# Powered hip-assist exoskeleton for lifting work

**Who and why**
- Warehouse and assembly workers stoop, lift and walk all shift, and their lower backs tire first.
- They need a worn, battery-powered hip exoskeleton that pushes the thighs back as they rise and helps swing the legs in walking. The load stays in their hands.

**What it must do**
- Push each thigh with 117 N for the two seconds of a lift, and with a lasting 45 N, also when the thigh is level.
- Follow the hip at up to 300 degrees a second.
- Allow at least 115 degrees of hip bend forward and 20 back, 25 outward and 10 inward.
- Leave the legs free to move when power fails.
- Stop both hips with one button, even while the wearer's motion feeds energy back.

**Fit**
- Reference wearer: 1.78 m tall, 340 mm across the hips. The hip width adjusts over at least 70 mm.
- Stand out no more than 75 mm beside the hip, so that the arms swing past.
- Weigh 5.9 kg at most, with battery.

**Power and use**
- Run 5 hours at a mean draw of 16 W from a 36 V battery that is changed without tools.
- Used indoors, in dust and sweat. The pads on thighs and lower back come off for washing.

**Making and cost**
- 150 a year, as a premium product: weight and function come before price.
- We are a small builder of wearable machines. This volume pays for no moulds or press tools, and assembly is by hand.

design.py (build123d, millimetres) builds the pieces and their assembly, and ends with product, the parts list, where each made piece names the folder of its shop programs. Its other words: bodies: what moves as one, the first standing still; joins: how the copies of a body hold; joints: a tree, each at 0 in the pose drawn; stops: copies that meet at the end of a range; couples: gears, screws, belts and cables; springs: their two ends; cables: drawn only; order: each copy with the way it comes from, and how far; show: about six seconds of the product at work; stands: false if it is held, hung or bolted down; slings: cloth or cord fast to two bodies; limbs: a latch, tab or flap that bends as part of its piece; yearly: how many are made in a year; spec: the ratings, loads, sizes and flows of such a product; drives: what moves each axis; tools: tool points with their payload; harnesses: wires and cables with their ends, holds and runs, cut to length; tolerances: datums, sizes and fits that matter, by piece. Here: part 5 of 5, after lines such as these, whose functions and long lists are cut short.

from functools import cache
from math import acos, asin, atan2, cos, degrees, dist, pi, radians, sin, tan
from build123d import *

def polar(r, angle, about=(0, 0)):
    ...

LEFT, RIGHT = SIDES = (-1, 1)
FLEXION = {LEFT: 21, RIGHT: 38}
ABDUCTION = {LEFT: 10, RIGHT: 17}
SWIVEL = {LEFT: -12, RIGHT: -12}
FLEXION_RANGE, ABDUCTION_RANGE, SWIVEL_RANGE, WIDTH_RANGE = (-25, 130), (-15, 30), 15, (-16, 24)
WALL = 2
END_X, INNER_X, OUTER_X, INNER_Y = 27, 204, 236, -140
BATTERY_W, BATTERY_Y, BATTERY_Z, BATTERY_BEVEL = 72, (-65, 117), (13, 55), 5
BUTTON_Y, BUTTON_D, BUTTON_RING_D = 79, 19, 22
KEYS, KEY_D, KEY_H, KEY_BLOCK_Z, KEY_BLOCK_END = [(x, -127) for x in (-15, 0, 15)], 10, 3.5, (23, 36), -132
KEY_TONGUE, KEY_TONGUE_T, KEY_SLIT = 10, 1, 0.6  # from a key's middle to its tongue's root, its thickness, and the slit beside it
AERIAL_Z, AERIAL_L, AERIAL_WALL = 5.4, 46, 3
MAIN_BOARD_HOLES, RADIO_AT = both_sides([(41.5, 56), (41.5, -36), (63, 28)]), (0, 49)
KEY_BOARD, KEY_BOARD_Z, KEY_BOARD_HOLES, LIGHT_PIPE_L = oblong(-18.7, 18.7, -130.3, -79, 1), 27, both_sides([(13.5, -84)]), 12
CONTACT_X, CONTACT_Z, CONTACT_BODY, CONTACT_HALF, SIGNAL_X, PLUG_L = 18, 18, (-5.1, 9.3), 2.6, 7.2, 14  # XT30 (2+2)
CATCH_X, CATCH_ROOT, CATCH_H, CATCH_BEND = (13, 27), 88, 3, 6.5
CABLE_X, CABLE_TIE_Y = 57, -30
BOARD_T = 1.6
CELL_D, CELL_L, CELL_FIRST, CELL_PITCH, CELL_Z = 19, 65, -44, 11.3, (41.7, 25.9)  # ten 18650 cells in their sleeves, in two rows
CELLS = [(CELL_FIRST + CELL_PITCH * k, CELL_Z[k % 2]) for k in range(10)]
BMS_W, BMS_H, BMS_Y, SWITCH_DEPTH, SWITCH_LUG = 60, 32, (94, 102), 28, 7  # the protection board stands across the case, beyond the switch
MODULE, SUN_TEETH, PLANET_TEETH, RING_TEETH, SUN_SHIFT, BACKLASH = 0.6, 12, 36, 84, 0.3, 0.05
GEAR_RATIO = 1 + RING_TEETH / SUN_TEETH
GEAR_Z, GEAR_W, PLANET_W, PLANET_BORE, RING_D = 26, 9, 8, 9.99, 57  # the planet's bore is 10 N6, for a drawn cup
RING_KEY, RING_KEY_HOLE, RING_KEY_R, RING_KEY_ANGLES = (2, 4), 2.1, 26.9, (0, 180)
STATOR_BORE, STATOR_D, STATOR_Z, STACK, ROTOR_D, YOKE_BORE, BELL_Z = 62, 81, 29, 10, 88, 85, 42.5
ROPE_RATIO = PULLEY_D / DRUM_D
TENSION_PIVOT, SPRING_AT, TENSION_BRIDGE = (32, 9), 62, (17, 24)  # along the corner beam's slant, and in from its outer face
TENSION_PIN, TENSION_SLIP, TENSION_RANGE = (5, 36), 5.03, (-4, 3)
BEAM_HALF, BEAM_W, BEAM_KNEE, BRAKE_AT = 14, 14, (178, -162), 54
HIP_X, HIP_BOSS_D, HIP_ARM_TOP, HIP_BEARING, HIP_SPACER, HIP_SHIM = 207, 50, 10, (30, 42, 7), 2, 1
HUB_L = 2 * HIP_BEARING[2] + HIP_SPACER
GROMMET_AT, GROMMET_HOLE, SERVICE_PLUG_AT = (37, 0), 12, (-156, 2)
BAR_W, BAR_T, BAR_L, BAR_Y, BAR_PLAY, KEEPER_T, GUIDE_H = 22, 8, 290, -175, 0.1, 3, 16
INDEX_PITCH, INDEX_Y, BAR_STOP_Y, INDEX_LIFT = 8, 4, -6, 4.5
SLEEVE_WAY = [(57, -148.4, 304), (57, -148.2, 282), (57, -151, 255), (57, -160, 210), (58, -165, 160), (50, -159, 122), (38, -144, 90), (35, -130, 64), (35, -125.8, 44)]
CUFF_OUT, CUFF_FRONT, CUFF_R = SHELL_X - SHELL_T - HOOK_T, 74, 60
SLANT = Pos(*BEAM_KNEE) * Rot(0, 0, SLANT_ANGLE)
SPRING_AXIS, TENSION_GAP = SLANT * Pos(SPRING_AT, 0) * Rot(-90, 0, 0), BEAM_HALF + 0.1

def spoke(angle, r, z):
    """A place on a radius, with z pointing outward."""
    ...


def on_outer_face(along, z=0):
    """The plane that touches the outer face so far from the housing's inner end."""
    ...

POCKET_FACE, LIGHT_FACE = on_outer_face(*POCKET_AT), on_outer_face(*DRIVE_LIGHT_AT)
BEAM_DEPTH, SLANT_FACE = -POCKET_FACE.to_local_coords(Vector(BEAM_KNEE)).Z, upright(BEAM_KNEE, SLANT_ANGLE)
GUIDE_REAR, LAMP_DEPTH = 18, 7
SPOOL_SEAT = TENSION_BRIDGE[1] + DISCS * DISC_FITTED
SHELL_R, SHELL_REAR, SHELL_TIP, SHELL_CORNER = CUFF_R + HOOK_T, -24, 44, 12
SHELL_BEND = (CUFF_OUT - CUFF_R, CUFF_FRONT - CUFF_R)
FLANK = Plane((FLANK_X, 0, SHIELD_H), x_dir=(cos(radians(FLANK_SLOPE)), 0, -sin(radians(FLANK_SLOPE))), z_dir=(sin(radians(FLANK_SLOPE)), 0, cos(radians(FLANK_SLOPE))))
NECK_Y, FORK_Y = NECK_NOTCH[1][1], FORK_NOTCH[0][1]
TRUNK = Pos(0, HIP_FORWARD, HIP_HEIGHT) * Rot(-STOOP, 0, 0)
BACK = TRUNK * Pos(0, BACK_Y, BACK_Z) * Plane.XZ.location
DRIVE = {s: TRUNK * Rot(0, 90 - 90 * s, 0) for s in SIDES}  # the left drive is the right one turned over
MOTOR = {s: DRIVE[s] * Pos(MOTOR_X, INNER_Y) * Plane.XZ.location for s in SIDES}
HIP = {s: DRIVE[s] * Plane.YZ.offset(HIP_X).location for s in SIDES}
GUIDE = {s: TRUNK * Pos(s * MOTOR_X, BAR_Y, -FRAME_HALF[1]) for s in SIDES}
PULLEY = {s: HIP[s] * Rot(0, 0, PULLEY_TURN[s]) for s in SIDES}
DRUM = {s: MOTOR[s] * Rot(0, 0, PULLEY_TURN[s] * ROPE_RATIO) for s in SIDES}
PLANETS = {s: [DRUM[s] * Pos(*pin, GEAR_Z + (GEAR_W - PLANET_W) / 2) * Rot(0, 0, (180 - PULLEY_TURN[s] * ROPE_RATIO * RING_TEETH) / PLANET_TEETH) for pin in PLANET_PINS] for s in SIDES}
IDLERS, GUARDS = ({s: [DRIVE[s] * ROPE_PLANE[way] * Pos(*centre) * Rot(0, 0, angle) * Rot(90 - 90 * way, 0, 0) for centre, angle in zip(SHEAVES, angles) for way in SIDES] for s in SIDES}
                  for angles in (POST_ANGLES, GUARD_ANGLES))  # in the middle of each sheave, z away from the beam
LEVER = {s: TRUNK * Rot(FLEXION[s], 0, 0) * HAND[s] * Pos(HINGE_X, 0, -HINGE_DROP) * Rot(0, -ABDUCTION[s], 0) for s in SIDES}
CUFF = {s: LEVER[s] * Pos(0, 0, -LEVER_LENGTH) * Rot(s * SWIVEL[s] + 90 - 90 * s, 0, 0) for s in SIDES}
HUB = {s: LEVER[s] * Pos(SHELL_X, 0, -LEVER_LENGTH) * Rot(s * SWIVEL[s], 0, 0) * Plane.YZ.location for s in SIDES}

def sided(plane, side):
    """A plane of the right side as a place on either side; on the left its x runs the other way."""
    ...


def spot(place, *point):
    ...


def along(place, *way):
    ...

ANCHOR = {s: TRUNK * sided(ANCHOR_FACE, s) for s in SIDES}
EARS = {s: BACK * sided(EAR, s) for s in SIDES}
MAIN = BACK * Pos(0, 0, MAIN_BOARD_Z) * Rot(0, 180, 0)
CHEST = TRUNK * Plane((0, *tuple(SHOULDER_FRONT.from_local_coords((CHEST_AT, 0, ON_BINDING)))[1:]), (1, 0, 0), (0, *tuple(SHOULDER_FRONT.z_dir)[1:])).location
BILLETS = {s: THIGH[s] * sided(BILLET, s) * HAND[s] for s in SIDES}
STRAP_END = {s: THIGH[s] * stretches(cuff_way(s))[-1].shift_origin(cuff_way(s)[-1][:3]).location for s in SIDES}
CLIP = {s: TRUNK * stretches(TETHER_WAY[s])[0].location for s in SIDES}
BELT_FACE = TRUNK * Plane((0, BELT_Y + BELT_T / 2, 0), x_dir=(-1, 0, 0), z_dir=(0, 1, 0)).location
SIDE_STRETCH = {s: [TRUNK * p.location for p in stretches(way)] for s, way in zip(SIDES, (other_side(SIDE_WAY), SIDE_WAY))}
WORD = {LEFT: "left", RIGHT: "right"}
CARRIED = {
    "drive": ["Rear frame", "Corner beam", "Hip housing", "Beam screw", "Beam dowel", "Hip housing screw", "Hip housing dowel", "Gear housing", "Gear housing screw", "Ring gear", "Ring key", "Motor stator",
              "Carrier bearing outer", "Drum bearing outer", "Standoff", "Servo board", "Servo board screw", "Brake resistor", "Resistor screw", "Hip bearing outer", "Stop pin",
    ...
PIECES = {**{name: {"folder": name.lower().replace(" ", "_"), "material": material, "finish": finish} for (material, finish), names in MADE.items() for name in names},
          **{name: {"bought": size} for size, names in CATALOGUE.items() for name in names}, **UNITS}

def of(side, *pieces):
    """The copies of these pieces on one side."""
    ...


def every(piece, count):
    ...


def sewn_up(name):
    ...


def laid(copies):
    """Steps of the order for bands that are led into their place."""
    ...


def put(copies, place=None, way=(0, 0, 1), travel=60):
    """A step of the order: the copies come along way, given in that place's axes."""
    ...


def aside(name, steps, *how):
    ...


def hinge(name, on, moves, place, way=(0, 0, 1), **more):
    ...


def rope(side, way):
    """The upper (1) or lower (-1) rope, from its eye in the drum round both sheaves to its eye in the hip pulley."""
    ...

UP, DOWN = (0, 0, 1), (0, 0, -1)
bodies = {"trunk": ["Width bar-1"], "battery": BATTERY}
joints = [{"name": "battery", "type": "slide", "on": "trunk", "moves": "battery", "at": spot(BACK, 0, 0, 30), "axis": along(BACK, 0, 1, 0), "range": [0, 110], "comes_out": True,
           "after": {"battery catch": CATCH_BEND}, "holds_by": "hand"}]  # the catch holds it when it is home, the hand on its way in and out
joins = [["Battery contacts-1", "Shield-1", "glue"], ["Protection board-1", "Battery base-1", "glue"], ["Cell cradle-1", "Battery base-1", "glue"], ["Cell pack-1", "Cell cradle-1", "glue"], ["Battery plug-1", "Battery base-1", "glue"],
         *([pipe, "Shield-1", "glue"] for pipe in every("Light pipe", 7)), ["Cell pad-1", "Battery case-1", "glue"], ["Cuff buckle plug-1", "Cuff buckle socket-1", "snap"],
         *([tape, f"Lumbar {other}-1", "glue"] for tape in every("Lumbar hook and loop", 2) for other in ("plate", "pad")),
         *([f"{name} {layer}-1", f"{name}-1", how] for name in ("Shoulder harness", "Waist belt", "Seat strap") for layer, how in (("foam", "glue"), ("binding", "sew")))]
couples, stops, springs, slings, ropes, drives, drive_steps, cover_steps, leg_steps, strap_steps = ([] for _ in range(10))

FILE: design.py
for s in SIDES:
    side, one = WORD[s], lambda piece: of(s, piece)[0]
    drive, tension = f"{side} drive", f"{side} tension arm"
    bodies |= {f"{side} {link}": of(s, *pieces) for link, pieces in CARRIED.items()}
    ropes += [rope(s, way) for way in SIDES]
    abduction, swivel = [a - ABDUCTION[s] for a in ABDUCTION_RANGE], [way * SWIVEL_RANGE - SWIVEL[s] for way in SIDES]
    joints += [
        {"name": f"{side} width", "type": "slide", "on": "trunk", "moves": drive, "at": spot(GUIDE[s], 0, 0, -6), "axis": [s, 0, 0], "range": WIDTH_RANGE,
         "after": {f"{side} index pin": INDEX_LIFT}, "holds_by": [one("Index pin"), "Width bar-1"]},
        {"name": f"{side} index pin", "type": "slide", "on": drive, "moves": f"{side} index pin", "at": spot(GUIDE[s], 0, INDEX_Y, -GUIDE_H), "axis": along(TRUNK, *DOWN), "range": [0, INDEX_LIFT],
         "holds_by": of(s, "Index plunger", "Index pin")},
        hinge(f"{side} hip", drive, f"{side} hip", TRUNK * Pos(s * (HIP_X + HUB_L / 2), 0), (1, 0, 0), range=[a - FLEXION[s] for a in FLEXION_RANGE]),
        hinge(f"{side} abduction", f"{side} hip", f"{side} lever", LEVER[s], (0, -1, 0), range=abduction, holds_by="load"),  # the wearer's thigh leads this hinge and the next
        hinge(f"{side} cuff swivel", f"{side} lever", f"{side} cuff", CUFF[s], (s, 0, 0), range=swivel, holds_by="load"),
        hinge(f"{side} drum", drive, f"{side} drum", MOTOR[s] * Pos(0, 0, 14)),
        hinge(f"{side} rotor", f"{side} drum", f"{side} rotor", MOTOR[s] * Pos(0, 0, 30)),
        hinge(tension, drive, tension, DRIVE[s] * SLANT * Pos(*TENSION_PIVOT), range=TENSION_RANGE, holds_by="load"),  # it floats between the ropes and its springs
    ]
    springs.append({"copy": one("Disc spring stack"), "from": [tension, spot(DRIVE[s] * SPRING_AXIS, 0, 0, TENSION_BRIDGE[1])], "to": [drive, spot(DRIVE[s] * SPRING_AXIS, 0, 0, SPOOL_SEAT)]})
    couples += [{"follows": f"{side} drum", "drive": f"{side} hip", "cable": True, "ratio": s * ROPE_RATIO},
                {"follows": f"{side} rotor", "drive": f"{side} drum", "ratio": GEAR_RATIO - 1, "between": [one("Sun pinion"), one("Planet")], "planet": True}]
    for k, at in enumerate(PLANETS[s]):
        name, wheel, needles = f"{side} planet {k + 1}", of(s, "Planet")[k], of(s, "Planet needle bearing")[k]
        bodies[name] = [wheel, needles]
        joints.append(hinge(name, f"{side} drum", name, at * Pos(0, 0, PLANET_W / 2)))
        couples.append({"follows": name, "drive": f"{side} drum", "ratio": -RING_TEETH / PLANET_TEETH, "between": [wheel, one("Ring gear")], "planet": True})
    for k, at in enumerate(IDLERS[s]):
        name, wheel, carrier = f"{side} sheave {k + 1}", of(s, "Sheave")[k], (drive, tension)[k // 2]
        bodies[carrier] += of(s, "Sheave bearing inner", "Sheave post", "Sheave screw with thread lock", "Sheave shim", "Rope guard")[k::4]
        bodies[name] = [wheel, of(s, "Sheave bearing outer")[k]]
        joints.append(hinge(name, carrier, name, at * Pos(0, 0, 3.5)))
    stops += [{"joint": tension, "at": TENSION_RANGE[0], "between": of(s, "Tension arm", "Corner beam")},
              *({"joint": f"{side} width", "at": at, "between": [one("Bar stop screw with thread lock"), "Width bar-1"]} for at in WIDTH_RANGE),
              *({"joint": f"{side} abduction", "at": at, "between": of(s, "Thigh lever", "Output arm")} for at in abduction),
              *({"joint": f"{side} cuff swivel", "at": at, "between": of(s, "Swivel stop pin", "Thigh lever")} for at in swivel)]
    # 1.15 and 2.55 N m at the motor through 8 x 2.2 = 17.6 : 1 at 90 %; 300 degrees a second is 880 rpm, 25 V of the 36
    drives.append({"joint": f"{side} hip", "by": of(s, "Motor stator", "Motor rotor"), "rated": 18, "peak": 40, "speed": 300})
    for how, pairs in {
        "press": [("Carrier bearing outer", "Gear housing"), ("Carrier bearing inner", "Carrier drum"), ("Drum bearing inner", "Carrier drum"),
                  ("Sun bearing outer", "Carrier drum"), ("Sun bearing inner", "Sun pinion"), ("Rotor bearing inner", "Rotor bell"),
                  ("Planet pin", "Carrier drum"), ("Planet needle bearing", "Planet"), ("Sheave bearing outer", "Sheave"), ("Sheave bearing inner", "Sheave post"),
                  ("Hip bearing inner", "Hip pulley"), ("Stop pin", "Hip housing"), ("Flange dowel", "Hip pulley"), ("Beam dowel", "Rear frame"), ("Hip housing dowel", "Corner beam"),
                  ("Hinge pin", "Output arm"), ("Hinge bush", "Thigh lever"), ("Swivel bush", "Thigh lever"), ("Swivel stop pin", "Cuff hub"), ("Cover insert", "Inner cover"), ("Encoder dowel", "Corner beam"),
                  ("Tension pin", "Corner beam")],
        "glue": [("Motor stator", "Gear housing"), ("Motor rotor", "Rotor bell"), ("Motor encoder magnet", "Rotor bell"), ("Hip encoder magnet", "Hip pulley"), ("Drive light guide", "Outer cover"),
                 ("Drive lamp", "Outer cover"), ("Cuff hook and loop", "Thigh shell"), ("Stop buffer", "Hip pulley"), ("Ring gear", "Gear housing"), ("Gear cover", "Ring gear"), ("Sun pinion", "Rotor bell"),
                 ("Rotor bearing outer", "Carrier cap"), ("Cuff pad foam", "Cuff pad")],
        "snap": [("Grommet", "Inner cover"), ("Service plug", "Inner cover")],
        "crimp": [("Sleeve eyelet", "Cable sleeve")],
        "sew": [*((name, "Cuff pad") for name in ("Cuff pad binding", "Cuff hook and loop", "Shell loop")), ("Cuff strap", "Cuff pad binding"), ("Cuff billet", "Cuff pad binding"), ("Cuff tether", "Cuff pad binding"),
                ("Cuff buckle plug", "Cuff strap"), ("Cuff buckle socket", "Cuff billet"), ("Belt tail", "Waist strap"), ("Ladder lock", "Side strap"),
                ("Tether buckle", "Cuff tether"), ("Seat hanger", "Strap anchor")],
    }.items():
        joins += [[copy, of(s, b)[k % len(of(s, b))], how] for a, b in pairs for k, copy in enumerate(of(s, a))]
    joins += [[one("Flank light guide"), "Shield-1", "glue"], [one("Shoulder tab"), of(s, "Ladder lock")[1], "sew"], [one("Sleeve insert"), "Back plate-1", "press"], [one("Hip bearing outer"), one("Hip housing"), "press"],
              *([one(a), f"{b}-1", "sew"] for a, b in (("Lifter strap", "Shoulder harness"), ("Shoulder tab", "Shoulder harness binding"), ("Chest strap", "Shoulder harness binding"), ("Chest strap", "Chest buckle"),
                                                       ("Wing loop", "Waist belt binding"), ("Waist strap", "Waist belt binding"), ("Waist strap", "Waist buckle")))]
    anchor_tab, seat_tab = of(s, "Buckle tab")
    joins += [*([anchor_tab, other, "sew"] for other in (one("Strap anchor"), one("Ladder lock"))), *([seat_tab, other, "sew"] for other in ("Seat strap binding-1", *of(s, "Tether buckle", "Seat hanger")))]
    slings += [[one("Shoulder tab"), "trunk", drive], [one("Wing loop"), "trunk", drive], [one("Cuff tether"), drive, f"{side} cuff"]]

    axial = lambda place, way, *names: [put(of(s, *name.split(" + ")), place, way) for name in names]
    motor, hip = MOTOR[s], HIP[s]
    carrier = [put(of(s, "Carrier drum")), *aside(f"{side} sun", [put(of(s, "Sun pinion")), *axial(motor, DOWN, "Sun bearing outer + Sun bearing inner")], motor)]
    gear_unit = [put(of(s, "Gear housing")), *axial(motor, DOWN, "Carrier bearing outer + Carrier bearing inner"), *aside(f"{side} carrier", carrier, motor, DOWN), *axial(DRUM[s], (1, 0, 0), "Drum thimble"),
                 *axial(motor, DOWN, "Rope pin with thread lock", "Drum bearing outer + Drum bearing inner"), *axial(motor, UP, "Ring gear"), *(put([key], motor * spoke(a, 0, 0)) for key, a in zip(of(s, "Ring key"), RING_KEY_ANGLES)),
                 *axial(motor, UP, "Planet pin", "Front thrust washer"),
                 *(step for k in range(3) for step in aside(f"{side} planet {k + 1}", [put([of(s, "Planet")[k]]), put([of(s, "Planet needle bearing")[k]], motor)], motor)),
                 *axial(motor, UP, "Rear thrust washer", "Gear cover", "Carrier cap", "Carrier screw with thread lock", "Motor stator"),
                 *aside(f"{side} rotor", [put(of(s, "Rotor bell")), *axial(motor, DOWN, "Rotor bearing outer + Rotor bearing inner", "Motor rotor")], motor), *axial(motor, UP, "Motor encoder magnet")]
    hip_unit = [put(of(s, "Hip housing")), put(of(s, "Hip bearing outer", "Hip bearing inner")[::2], hip, DOWN), *axial(hip, UP, "Stop pin"),
                *aside(f"{side} pulley", [put(of(s, "Hip pulley")), put(of(s, "Hip bearing outer", "Hip bearing inner")[1::2], hip, DOWN), *axial(hip, UP, "Hip encoder magnet"), *axial(hip, DOWN, "Stop buffer", "Flange dowel")], hip)]
    sheaves = [step for k, at in enumerate(IDLERS[s]) for step in (
        *aside(f"{side} sheave {k + 1}", [put([of(s, "Sheave")[k]]), put(of(s, "Sheave bearing outer", "Sheave bearing inner")[k::4], at, DOWN), put([of(s, "Sheave post")[k]], at),
                                          *(put([of(s, name)[k]], at, DOWN) for name in ("Sheave shim", "Rope guard"))], at),
        put([of(s, "Sheave screw with thread lock")[k]], at))]
    beam = [put(of(s, "Corner beam")), *axial(DRIVE[s] * SPRING_AXIS, UP, "Tension arm"), *axial(DRIVE[s], UP, "Tension pin"),
            *axial(DRIVE[s] * SPRING_AXIS, UP, "Disc spring stack", "Spring spool", "Spool screw with thread lock"), *axial(DRIVE[s] * SPRING_AXIS, DOWN, "Brake resistor", "Resistor screw")]
    tub = [put(of(s, "Inner cover")), *axial(motor, UP, "Cover insert"), *axial(motor, DOWN, "Grommet"), *axial(hip, DOWN, "Service plug")]
    drive_steps += [*aside(drive, [
        put(of(s, "Rear frame")), *aside(f"{side} beam", beam, hip), *axial(motor, UP, "Beam dowel", "Beam screw"),
        *aside(f"{side} gear unit", gear_unit, motor), *axial(motor, DOWN, "Gear housing screw"), *axial(hip, UP, "Hip housing dowel"),
        *aside(f"{side} hip unit", hip_unit, hip, DOWN, 220), *axial(hip, DOWN, "Hip housing screw"), *sheaves,
        *axial(PULLEY[s], (1, 0, 0), "Pulley thimble"), *axial(hip, UP, "Rope screw with thread lock"),
        *aside(f"{side} guide", [put(of(s, "Bar guide")), *axial(TRUNK, UP, "Slide liner", "Bar keeper", "Keeper screw with thread lock")], TRUNK, DOWN), *axial(TRUNK, DOWN, "Guide screw with thread lock"),
        *axial(motor, UP, "Standoff", "Servo board", "Servo board screw"), *axial(hip, UP, "Encoder dowel", "Hip encoder board", "Encoder screw"),
        *aside(f"{side} inner cover", tub, DRIVE[s], (*polar(1, 125), 0), 200), *axial(motor, DOWN, "Inner cover screw"), *axial(hip, DOWN, "Hip cover screw"), *axial(ANCHOR[s], UP, "Strap anchor", "Anchor spacer", "Anchor plate", "Anchor screw with thread lock"),
        *axial(hip, DOWN, "Preload shim", "Output arm", "Flange screw with thread lock", "Wing spacer", "Belt wing", "Belt wing screw with thread lock")], hip, UP, 140), *axial(TRUNK, DOWN, "Bar stop screw with thread lock", "Index plunger + Index pin")]
    light = TRUNK * sided(LIGHT_FACE, s)
    cover_steps += [*aside(f"{side} outer cover", [put(of(s, "Outer cover")), *axial(light, UP, "Drive light guide"), *axial(light, DOWN, "Drive lamp")], ANCHOR[s], DOWN, 200),
                    *axial(motor, UP, "Outer cover screw"), *axial(TRUNK * sided(POCKET_FACE, s), UP, "Corner screw"), *axial(hip, DOWN, "Seam screw"), *axial(hip, UP, "Hip cap", "Hip cap screw")]
    leg = [put(of(s, "Thigh lever")), *(put([bush], LEVER[s], (0, -way, 0)) for bush, way in zip(of(s, "Hinge bush"), SIDES)),
           *axial(HUB[s], DOWN, "Swivel bush"), *(put([disc], HUB[s], way) for disc, way in zip(of(s, "Swivel washer"), (DOWN, UP))),
           *aside(f"{side} hub", [put(of(s, "Cuff hub")), *axial(HUB[s], DOWN, "Swivel stop pin", "Thigh shell", "Shell screw with thread lock")], HUB[s], DOWN),
           *axial(HUB[s], UP, "Swivel cap", "Swivel screw with thread lock", "Lever fairing"), *axial(HUB[s], DOWN, "Fairing screw")]
    leg_steps += [*aside(f"{side} lever", leg, LEVER[s], DOWN), put(of(s, "Hinge pin"), LEVER[s], (0, s, 0)), put(of(s, "Cuff hook and loop"), CUFF[s], (-1, -1, 0)),
                  *laid(of(s, "Cuff pad", "Cuff pad foam", "Cuff pad binding", "Shell loop")), put(of(s, "Cuff buckle socket"), BILLETS[s]), *laid(of(s, "Cuff billet")),
                  put(of(s, "Cuff buckle plug"), STRAP_END[s], (-1, 0, 0)), *laid(of(s, "Cuff strap"))]
    strap_steps += [*laid(of(s, "Lifter strap")), put(of(s, "Ladder lock"), SIDE_STRETCH[s][0]), *laid([anchor_tab, *of(s, "Side strap", "Shoulder tab", "Waist strap")]),
                    put(of(s, "Chest strap"), CHEST), *laid(of(s, "Belt tail"))]

bodies["left drive"] += sewn_up("Seat strap")
slings += [[copy, "left drive", "right drive"] for copy in ("Seat strap-1", "Seat strap binding-1")]
back_steps = [
    put(["Shield-1"]), *(put(of(s, "Flank light guide"), BACK * sided(FLANK, s), DOWN) for s in SIDES), put(["Aerial-1"], BACK, (0, 1, 0)), put(["Aerial nut-1"], BACK, (0, -1, 0), 20),
    put(["Battery contacts-1"], BACK, (0, 1, 0), 220), *aside("keys", [put(["Key block-1"]), put(["Key board-1"], BACK, (0, 1, 0))], BACK, (0, -1, 0), 80), put(every("Key board screw", 2), BACK, DOWN),
    put(every("Light pipe", 7), BACK), put(["Main board-1"], BACK, DOWN), put(every("Main board screw", 6), BACK, DOWN), put(["Battery bridge-1"], BACK), put(every("Bridge screw", 4), BACK),
    *(put(of(s, name), EARS[s]) for s in SIDES for name in ("Ear plate", "Ear screw"))]
battery_steps = [
    put(["Battery base-1"]), *(put([copy], BACK) for copy in ("Protection board-1", "Battery plug-1", "Cell cradle-1", "Cell pack-1")),
    *aside("battery case", [put(["Battery case-1"]), put(["Stop switch-1", "Stop button-1"], BACK), put(["Switch nut-1"], BACK, DOWN), put(["Cell pad-1"], BACK, DOWN)], BACK), put(every("Battery screw", 3), BACK, DOWN)]
order = [
    put(["Width bar-1"]), put(["Lumbar bracket-1"], TRUNK, (0, 1, 0)), put(every("Bracket screw with thread lock", 2), TRUNK, DOWN), *drive_steps,
    *aside("back unit", back_steps, BACK), *aside("back plate", [put(["Back plate-1"]), put(every("Sleeve insert", 2), BACK, DOWN)], BACK, DOWN), put(every("Back plate screw", 6), BACK, DOWN),
    *laid(of(s, "Cable sleeve")[0] for s in SIDES), *(put(every("Sleeve eyelet", 4)[k::2], BACK, way, 12) for k, way in enumerate((DOWN, UP))),
    put(every("Harness spacer", 2), BACK, DOWN), *laid(sewn_up("Shoulder harness")), put(every("Barrel nut", 2), EARS[RIGHT]),
    *(put(every(*copies), BACK, DOWN) for copies in (("Harness eyelet", 4), ("Harness bolt with thread lock", 2), ("Upper sleeve screw", 2))),
    *cover_steps, *laid(sewn_up("Waist belt") + every("Wing loop", 2)),
    *(put(copies, BELT_FACE) for copies in (every("Belt spacer", 4), ["Lumbar plate-1"], every("Belt screw with thread lock", 4), every("Lower sleeve screw", 2))),
    put(every("Sleeve nut", 2), BELT_FACE, DOWN, 12), *(put(copies, BELT_FACE) for copies in (every("Lumbar hook and loop", 2), ["Lumbar pad-1"])),
    put(["Waist buckle-1"], TRUNK, (0, 1, 0)), *leg_steps, *strap_steps,
    *laid(sewn_up("Seat strap")), *(put(of(s, "Tether buckle"), CLIP[s]) for s in SIDES), put(["Chest buckle-1"], CHEST),
    *laid(every("Buckle tab", 4)[1::2]), *laid(copy for s in SIDES for copy in of(s, "Seat hanger", "Cuff tether")),
    *aside("battery", battery_steps, BACK, (0, 1, 0), 260)]

# ---------------------------------------------------------------- wiring
# 36 V (30 to 42): cells, protection board, XT30 contacts (30 A peak), a 20 A fuse on the main board, then an 8 A time-lag fuse and AWG18 to each servo board;
# a drive takes 3.3 A rated, and 8 A (9.5 A at 30 V) for the two seconds of a lift.
# Bus: a screened cable to each drive. One pair is CAN, the other ENABLE and the signal ground, which ends in 100 ohms and so carries no motor current; the screen joins it behind the main board's plug.
# Braking: what the battery doesn't take, a chopper on each servo board burns from 45 V on in 15 ohms on the corner beam (132 W), by the Brake harness. A hip returns 72 W at rated torque
# and full speed, 124 W at peak; lowering ten loads a minute is 5 W on average. The processor counts the chopper's on-time, and a fuse backs it.
# 12 V, 0.1 A: a converter on each servo board feeds its gate drivers. 3.3 V: 60 mA on each servo board, 0.4 A on the main board.
# Each motor: three half bridges of its servo board, by the Motor harness, 4.3 A rated and 10 A peak; its thermistor goes to J4. There is no brake and no fan.
# Encoders: the rotor's is on the servo board; the hip's reaches J5 by the Hip encoder harness. The inertial sensor is on the main board.
# Stop: the red button has two poles. One opens the protection board's switch input, which cuts the 36 V. The other lies in series with ENABLE, by the Stop loop and Stop link;
# without ENABLE each servo board's timer breaks and its 12 V converter shuts down, whatever holds the rail up.


def socket(board, ref, **more):
    return {"board": board, "ref": ref, **more}


def terminal(on, by, place, at, out, row=(1, 0, 0), **more):
    return {"on": on, "by": by, "at": spot(place, *at), "out": along(place, *out), "row": along(place, *row), **more}


def hold(place, at, way, **how):
    return {**how, "at": spot(place, *at), "along": along(place, *way)}


def through(place, *points):
    return [spot(place, *p) for p in points]


def snaking(way):
    """Slack wire lies in waves across its sleeve."""
    middle = Edge.make_spline([Vector(p) for p in way])
    return through(TRUNK, *(middle @ ((k + 0.75) / 4.5) + (4.5 * (-1) ** k, 0, 0) for k in range(4)))


def pin_to_pin(a, b, size, amps, nets):
    return [[net, f"{a}.{pin}", f"{b}.{pin}", f"{size} {colour}", amps] for pin, (net, colour) in enumerate(nets.items(), 1)]


def lead(name, after, a, b, way, *wires, holds=None, cover=None):
    """A harness with two ends."""
    run = ["a", *way, "b"]
    return {"name": name, "after": after, "ends": {"a": a, "b": b}, "holds": holds or {}, "runs": [{"via": run, "cover": cover} if cover else run], "wires": pin_to_pin("a", "b", *wires)}


BUS = {"CANH": "yellow", "CANL": "green", "ENABLE": "white", "GND>SIGNAL_GND": "brown"}
STOP_PAIR = {"STOP": "red", "ENABLE": "white"}
BMS_FACE, PLUG_BACK, WIRE_WAY_Z = BMS_Y[1] - BOARD_T, BATTERY_Y[0] + PLUG_L, BATTERY_Z[0] + WALL + 0.1


def on_bms(x, z, **more):
    return terminal("Protection board-1", "solder", BACK, (x, BMS_FACE, z), (0, -1, 0), **more)


def on_cell(k, x, angle=0, **more):
    return terminal("Cell pack-1", "lead", BACK, (x, *polar(CELL_D / 2, angle, CELLS[k])), (0, *polar(1, angle / 2)), **more)


def stop_pole(x):
    return terminal("Stop switch-1", "solder", BACK, (x, BUTTON_Y, BATTERY_Z[1] - SWITCH_DEPTH - SWITCH_LUG + 1.5), (x, 0, 0), (0, 1, 0), pitch=5)


def under_cells(x):
    return {name: hold(BACK, (x, y, WIRE_WAY_Z), (0, -1, 0), by="glue", on="Battery base-1") for name, y in (("head", CELLS[-2][0]), ("foot", CELLS[2][0]))}


harnesses = [
    *(lead(f"Cell {pole}", "Cell pack-1", on_cell(k, -25), on_bms(-25, CELLS[k][1]), [length], "AWG16 silicone", 6.6, {f"CELL_{pole.upper()}": colour})
      for pole, k, length, colour in (("minus", -2, 46, "black"), ("plus", -1, 34, "red"))),
    lead("Balance lead", "Cell pack-1", on_cell(-1, -16, 70, pitch=1), terminal("Protection board-1", "JST GH 11", BACK, (-16.2, BMS_FACE - 4, BATTERY_Z[0] + WALL + 18), (0, -1, 0), UP),
         [36], "AWG28 PTFE", 0.05, {**{f"TAP{k + 1}": "white" for k in range(9)}, "CELL_NTC": "blue", "CELL_NTC_RETURN": "black"}),
    *(lead(f"Pack {pole}", "Battery plug-1", on_bms(x, CONTACT_Z), terminal("Battery plug-1", "solder", BACK, (x, PLUG_BACK, CONTACT_Z), (0, 1, 0)), [55, "head", 68, "foot", 30], "AWG16 PTFE", 6.6, net, holds=under_cells(x))
      for pole, x, net in (("minus", CONTACT_X + 2.5, {"GND": "black"}), ("plus", CONTACT_X - 2.5, {"BATTERY": "red"}))),
    lead("Stop lead", "Cell pack-1", on_bms(-6, CONTACT_Z + 1, pitch=2.5), stop_pole(-5.4), [70, *through(BACK, (-10, 92, 18), (-28, 91, 18), (-28, 76, 18))], "AWG26", 0.01, {"RUN": "red", "RUN_RETURN": "black"}),
    lead("Stop loop", "Battery plug-1", stop_pole(5.4), terminal("Battery plug-1", "solder", BACK, (CONTACT_X + SIGNAL_X, PLUG_BACK, CONTACT_Z), (0, 1, 0), UP, pitch=2),
         [100, *through(BACK, (16, 78, 28), (22, 82, 38), (26, 88, 26), (24.5, 72, 16)), "head", 69, "foot", 30], "AWG28 PTFE", 0.01, STOP_PAIR, holds=under_cells(CONTACT_X + SIGNAL_X - 1)),
    lead("Stop link", "Main board screw-1", terminal("Battery contacts-1", "solder", BACK, (CONTACT_X + SIGNAL_X, BATTERY_Y[0] - 11, CONTACT_Z), (0, -1, 0), UP, pitch=2), socket("Main board-1", "J7"),
         [60, *through(BACK, (28, -84, 11), (30, -70, 4))], "AWG28 PTFE", 0.01, STOP_PAIR, cover="twisted"),
    lead("Battery lead", "Main board screw-1", terminal("Battery contacts-1", "solder", BACK, (CONTACT_X, BATTERY_Y[0] - 11, CONTACT_Z), (0, -1, 0), (-1, 0, 0), pitch=5), socket("Main board-1", "J1"),
         [65, *through(BACK, (CONTACT_X, -91, 11), (CONTACT_X, -78, 2))], "AWG16 silicone", 6.6, {"GND": "black", "BATTERY": "red"}),
    lead("Key lead", "Main board screw-1", socket("Key board-1", "J1"), socket("Main board-1", "J6"), [55, *through(BACK, (0, -78, 7))], "AWG28 PTFE", 0.03,
         {"+3V3": "red", "GND": "black", "SDA": "blue", "SCL": "yellow", "KEY_INT": "white"}),
    {"name": "Aerial lead", "after": "Main board screw-1", "runs": [["aerial", 65, *through(BACK, (3, 86, 3)), "radio"]], "cables": [{"kind": "coax", "d": 1.13, "from": "aerial", "to": "radio"}],
     "ends": {"aerial": terminal("Aerial-1", "lead", BACK, (0, NECK_Y - 8, AERIAL_Z), (0, -1, 0)),
              "radio": terminal("Main board-1", "U.FL", MAIN, (RADIO_AT[0] + 6, RADIO_AT[1] + 4.5, BOARD_T + 3.3), UP, exit=along(BACK, 0, 1, 0))}},
]
for s, outlets in zip(SIDES, (("J4", "J5"), ("J2", "J3"))):
    side, motor, slant = WORD[s], MOTOR[s], DRIVE[s] * SLANT_FACE.location
    servo, stator, sleeve, beam, cover, grommet, lamp, encoder = of(s, "Servo board", "Motor stator", "Cable sleeve", "Corner beam", "Outer cover", "Grommet", "Drive lamp", "Hip encoder board")
    wired, down_the_back = of(s, "Encoder screw")[0], [(s * x, y, z) for x, y, z in SLEEVE_WAY]
    coil_head = lambda angle, pitch: terminal(stator, "lead", motor * Rot(0, 0, angle), (39.2, 0, STATOR_Z - 1.8), (1, 0, -0.3), (0, 1, 0), pitch=pitch)
    # The trunk's sleeve and grommet go on at the bench, and both plugs pass the cover's hole, so that it can be changed whole
    harnesses += [
        {"name": f"Trunk {side}", "after": "@back unit",
         "ends": {"power": socket("Main board-1", outlets[0], keyed="by its side and length"), "bus": socket("Main board-1", outlets[1], keyed="by its side and length"),
                  "drive power": socket(servo, "J1", fitted_in_place=True), "drive bus": socket(servo, "J3", fitted_in_place=True)},
         "holds": {"bridge": hold(BACK, (s * CABLE_X, CABLE_TIE_Y, 1.7), (0, -1, 0), tie="Shield-1"),
                   **{name: hold(TRUNK, down_the_back[k], Vector(down_the_back[k + 1]) - down_the_back[k - 1], by="tape", on=sleeve, after=sleeve) for name, k in (("neck", 1), ("loins", 4))},
                   "foot": hold(TRUNK, down_the_back[7], Vector(down_the_back[8]) - down_the_back[6], tie=sleeve, after=sleeve),
                   "grommet": hold(DRIVE[s], (GROMMET_AT[0], INNER_Y - WALL / 2, GROMMET_AT[1]), (0, -1, 0), by=grommet)},
         "runs": [["power", 16, "bridge", 54, *through(TRUNK, down_the_back[0]), "neck"],
                  {"via": ["neck", 129, *snaking(down_the_back[1:5]), "loins", 113, *snaking(down_the_back[4:8]), "foot"], "dressed": True},
                  {"via": ["foot", 95, *through(TRUNK, down_the_back[-1], (s * 52, -128, 18), (s * 46, -128, 2)), "grommet"], "cover": "braid"},
                  ["grommet", 65, *through(motor, (-53, 5, 42)), "drive power"], ["bus", 28, "bridge"], ["grommet", 70, *through(motor, (-50, 16, 42)), "drive bus"]],
         "wires": pin_to_pin("power", "drive power", "AWG18 silicone", 3.3, {"GND": "black", f"+36V_{side.upper()}>+36V": "red"}),
         "cables": [{"kind": "2x2x0.05 screened twisted-pair cable, FEP", "d": 2.6, "from": "bus", "to": "drive bus", "cores": [[net, str(pin), str(pin), colour, 0.05] for pin, (net, colour) in enumerate(BUS.items(), 1)]}]},
        lead(f"Motor {side}", wired, coil_head(195, 2), socket(servo, "J2"), [49, *through(motor, (-52, -12, 32), (-53, -10, 46))], "AWG20 silicone", 4.3, {"PHASE_W": "blue", "PHASE_V": "yellow", "PHASE_U": "red"}),
        lead(f"Thermistor {side}", wired, coil_head(205, 1), socket(servo, "J4"), [50, *through(motor, (-48, -22, 32), (-46, -22, 48))], "AWG28 PTFE", 0.001, {"NTC": "white", "GND": "black"}, cover="twisted"),
        lead(f"Hip encoder {side}", wired, socket(servo, "J5"), socket(encoder, "J1"), [80, "rear", 48, "corner", 43], "AWG30 PTFE", 0.02,
             {"+3V3": "red", "GND": "black", "HIP_CS": "white", "HIP_CLK": "yellow", "HIP_DO": "green"},
             holds={name: hold(slant, (x, -11 * s, 1.1), (1, 0, 0), by="tape", on=beam) for name, x in (("rear", 16), ("corner", 62))}),
        lead(f"Brake {side}", wired, socket(servo, "J7"), terminal(of(s, "Brake resistor")[0], "solder", slant, (BRAKE_AT - 19.5, 0, 2.6), (-1, 0, 0), (0, 1, 0), pitch=10.2), [75, "rear", 21], "AWG24 PTFE", 0.6,
             {"BRAKE": "black", "BRAKE_FEED": "red"}, holds={"rear": hold(slant, (14, -4 * s, 1.2), (1, 0, 0), by="tape", on=beam)}, cover="twisted"),
        lead(f"Lamp {side}", lamp, terminal(lamp, "lead", TRUNK * sided(LIGHT_FACE, s), (-1.9 * s, 0, -LAMP_DEPTH), (-s, 0, 0), (0, 1, 0), pitch=1), socket(servo, "J6"),
             [27, "corner", 45, "rear", 90, *through(TRUNK, (s * 160, -176, -14))], "AWG30 PTFE", 0.01, {"LAMP": "green", "LAMP_RETURN": "black"},
             holds={name: hold(TRUNK * sided(on_outer_face(*at), s), (0, 0, -WALL - 0.8), (-s, 0, 0), by="glue", on=cover) for name, at in (("corner", (210, 37)), ("rear", (172, 20)))}),
    ]


def legs(**angles):
    """Moves to angles (left, right) that count from the straight leg."""
    posed = {"hip": FLEXION, "abduction": ABDUCTION, "cuff_swivel": SWIVEL}
    return {f"{WORD[s]} {joint.replace('_', ' ')}": angle - posed[joint][s] for joint, pair in angles.items() for s, angle in zip(SIDES, pair)}


THIGH_FRONT = {s: spot(CUFF[s], SHELL_BEND[0] - SHELL_TIP / 2, CUFF_FRONT, 0) for s in SIDES}
product = {
    "name": "Powered hip-assist lumbar exoskeleton",
    "yearly": 150,
    "pieces": PIECES, "bodies": bodies, "joins": joins, "joints": joints, "stops": stops, "springs": springs, "couples": couples, "slings": slings, "cables": ropes, "drives": drives, "harnesses": harnesses, "order": order,
    "limbs": [{"name": "battery catch", "of": "Shield-1", "box": [[CATCH_X[0] - 0.6, CATCH_ROOT, 9], [CATCH_X[1] + 0.6, NECK_Y + 1, 17]],
               "at": spot(BACK, sum(CATCH_X) / 2, CATCH_ROOT, 11.7), "axis": [-1, 0, 0], "range": [0, CATCH_BEND]},
              *({"name": f"key {k + 1}", "of": "Key block-1", "box": [[x - 5.5, y - 5.5, KEY_BOARD_Z + 3.7], [x + 5.5, y + KEY_TONGUE, KEY_BLOCK_Z[1] + KEY_H + 0.5]],
                 "at": spot(BACK, x, y + KEY_TONGUE, KEY_BLOCK_Z[1] - KEY_TONGUE_T / 2), "axis": [1, 0, 0], "range": [0, 3.5]} for k, (x, y) in enumerate(KEYS))],
    "tolerances": {"Planet": {"general": "ISO 2768-mK", "datums": [[8, 0, 0], [PLANET_BORE / 2, 0, 4]], "features": [{"at": [PLANET_BORE / 2, 0, 4], "size": [-0.006, 0.003]}]},
                   "together": [["Carrier drum", "Carrier cap"], ["Corner beam", "Hip housing"], ["Corner beam", "Rear frame"]]},
    "show": [{"move": legs(hip=(38, -12), abduction=(10, 10), cuff_swivel=(0, 0)), "light": True, "seconds": 0.8},
             {"move": legs(hip=(-12, 38)), "seconds": 0.7}, {"move": legs(hip=(38, -12)), "seconds": 0.7}, {"move": legs(hip=(10, 10)), "seconds": 0.5},
             {"move": legs(hip=(110, 110), abduction=(14, 14), cuff_swivel=(-8, -8)), "seconds": 1.5},
             {"move": legs(hip=(0, 0), cuff_swivel=(0, 0)), "seconds": 1.5},
             {"move": legs(hip=FLEXION.values(), abduction=ABDUCTION.values(), cuff_swivel=SWIVEL.values()), "seconds": 0.6}],
    # The load stays in the wearer's hands. The payload here is the push on a level thigh that the rated torque leaves after the lever's own 2.1 N m, 45 N, given as a weight
    "tools": [{"on": of(s, "Thigh shell")[0], "at": THIGH_FRONT[s], "payload_kg": 4.6} for s in SIDES],
    "spec": {"grams": 5900, "volts": 36, "watts": 16, "run_hours": 5,
             "loads": [{"on": of(s, "Thigh shell")[0], "newtons": 117, "way": along(CUFF[s], 0, 1, 0), "at": THIGH_FRONT[s]} for s in SIDES]},
    "stands": False,  # it is worn
}
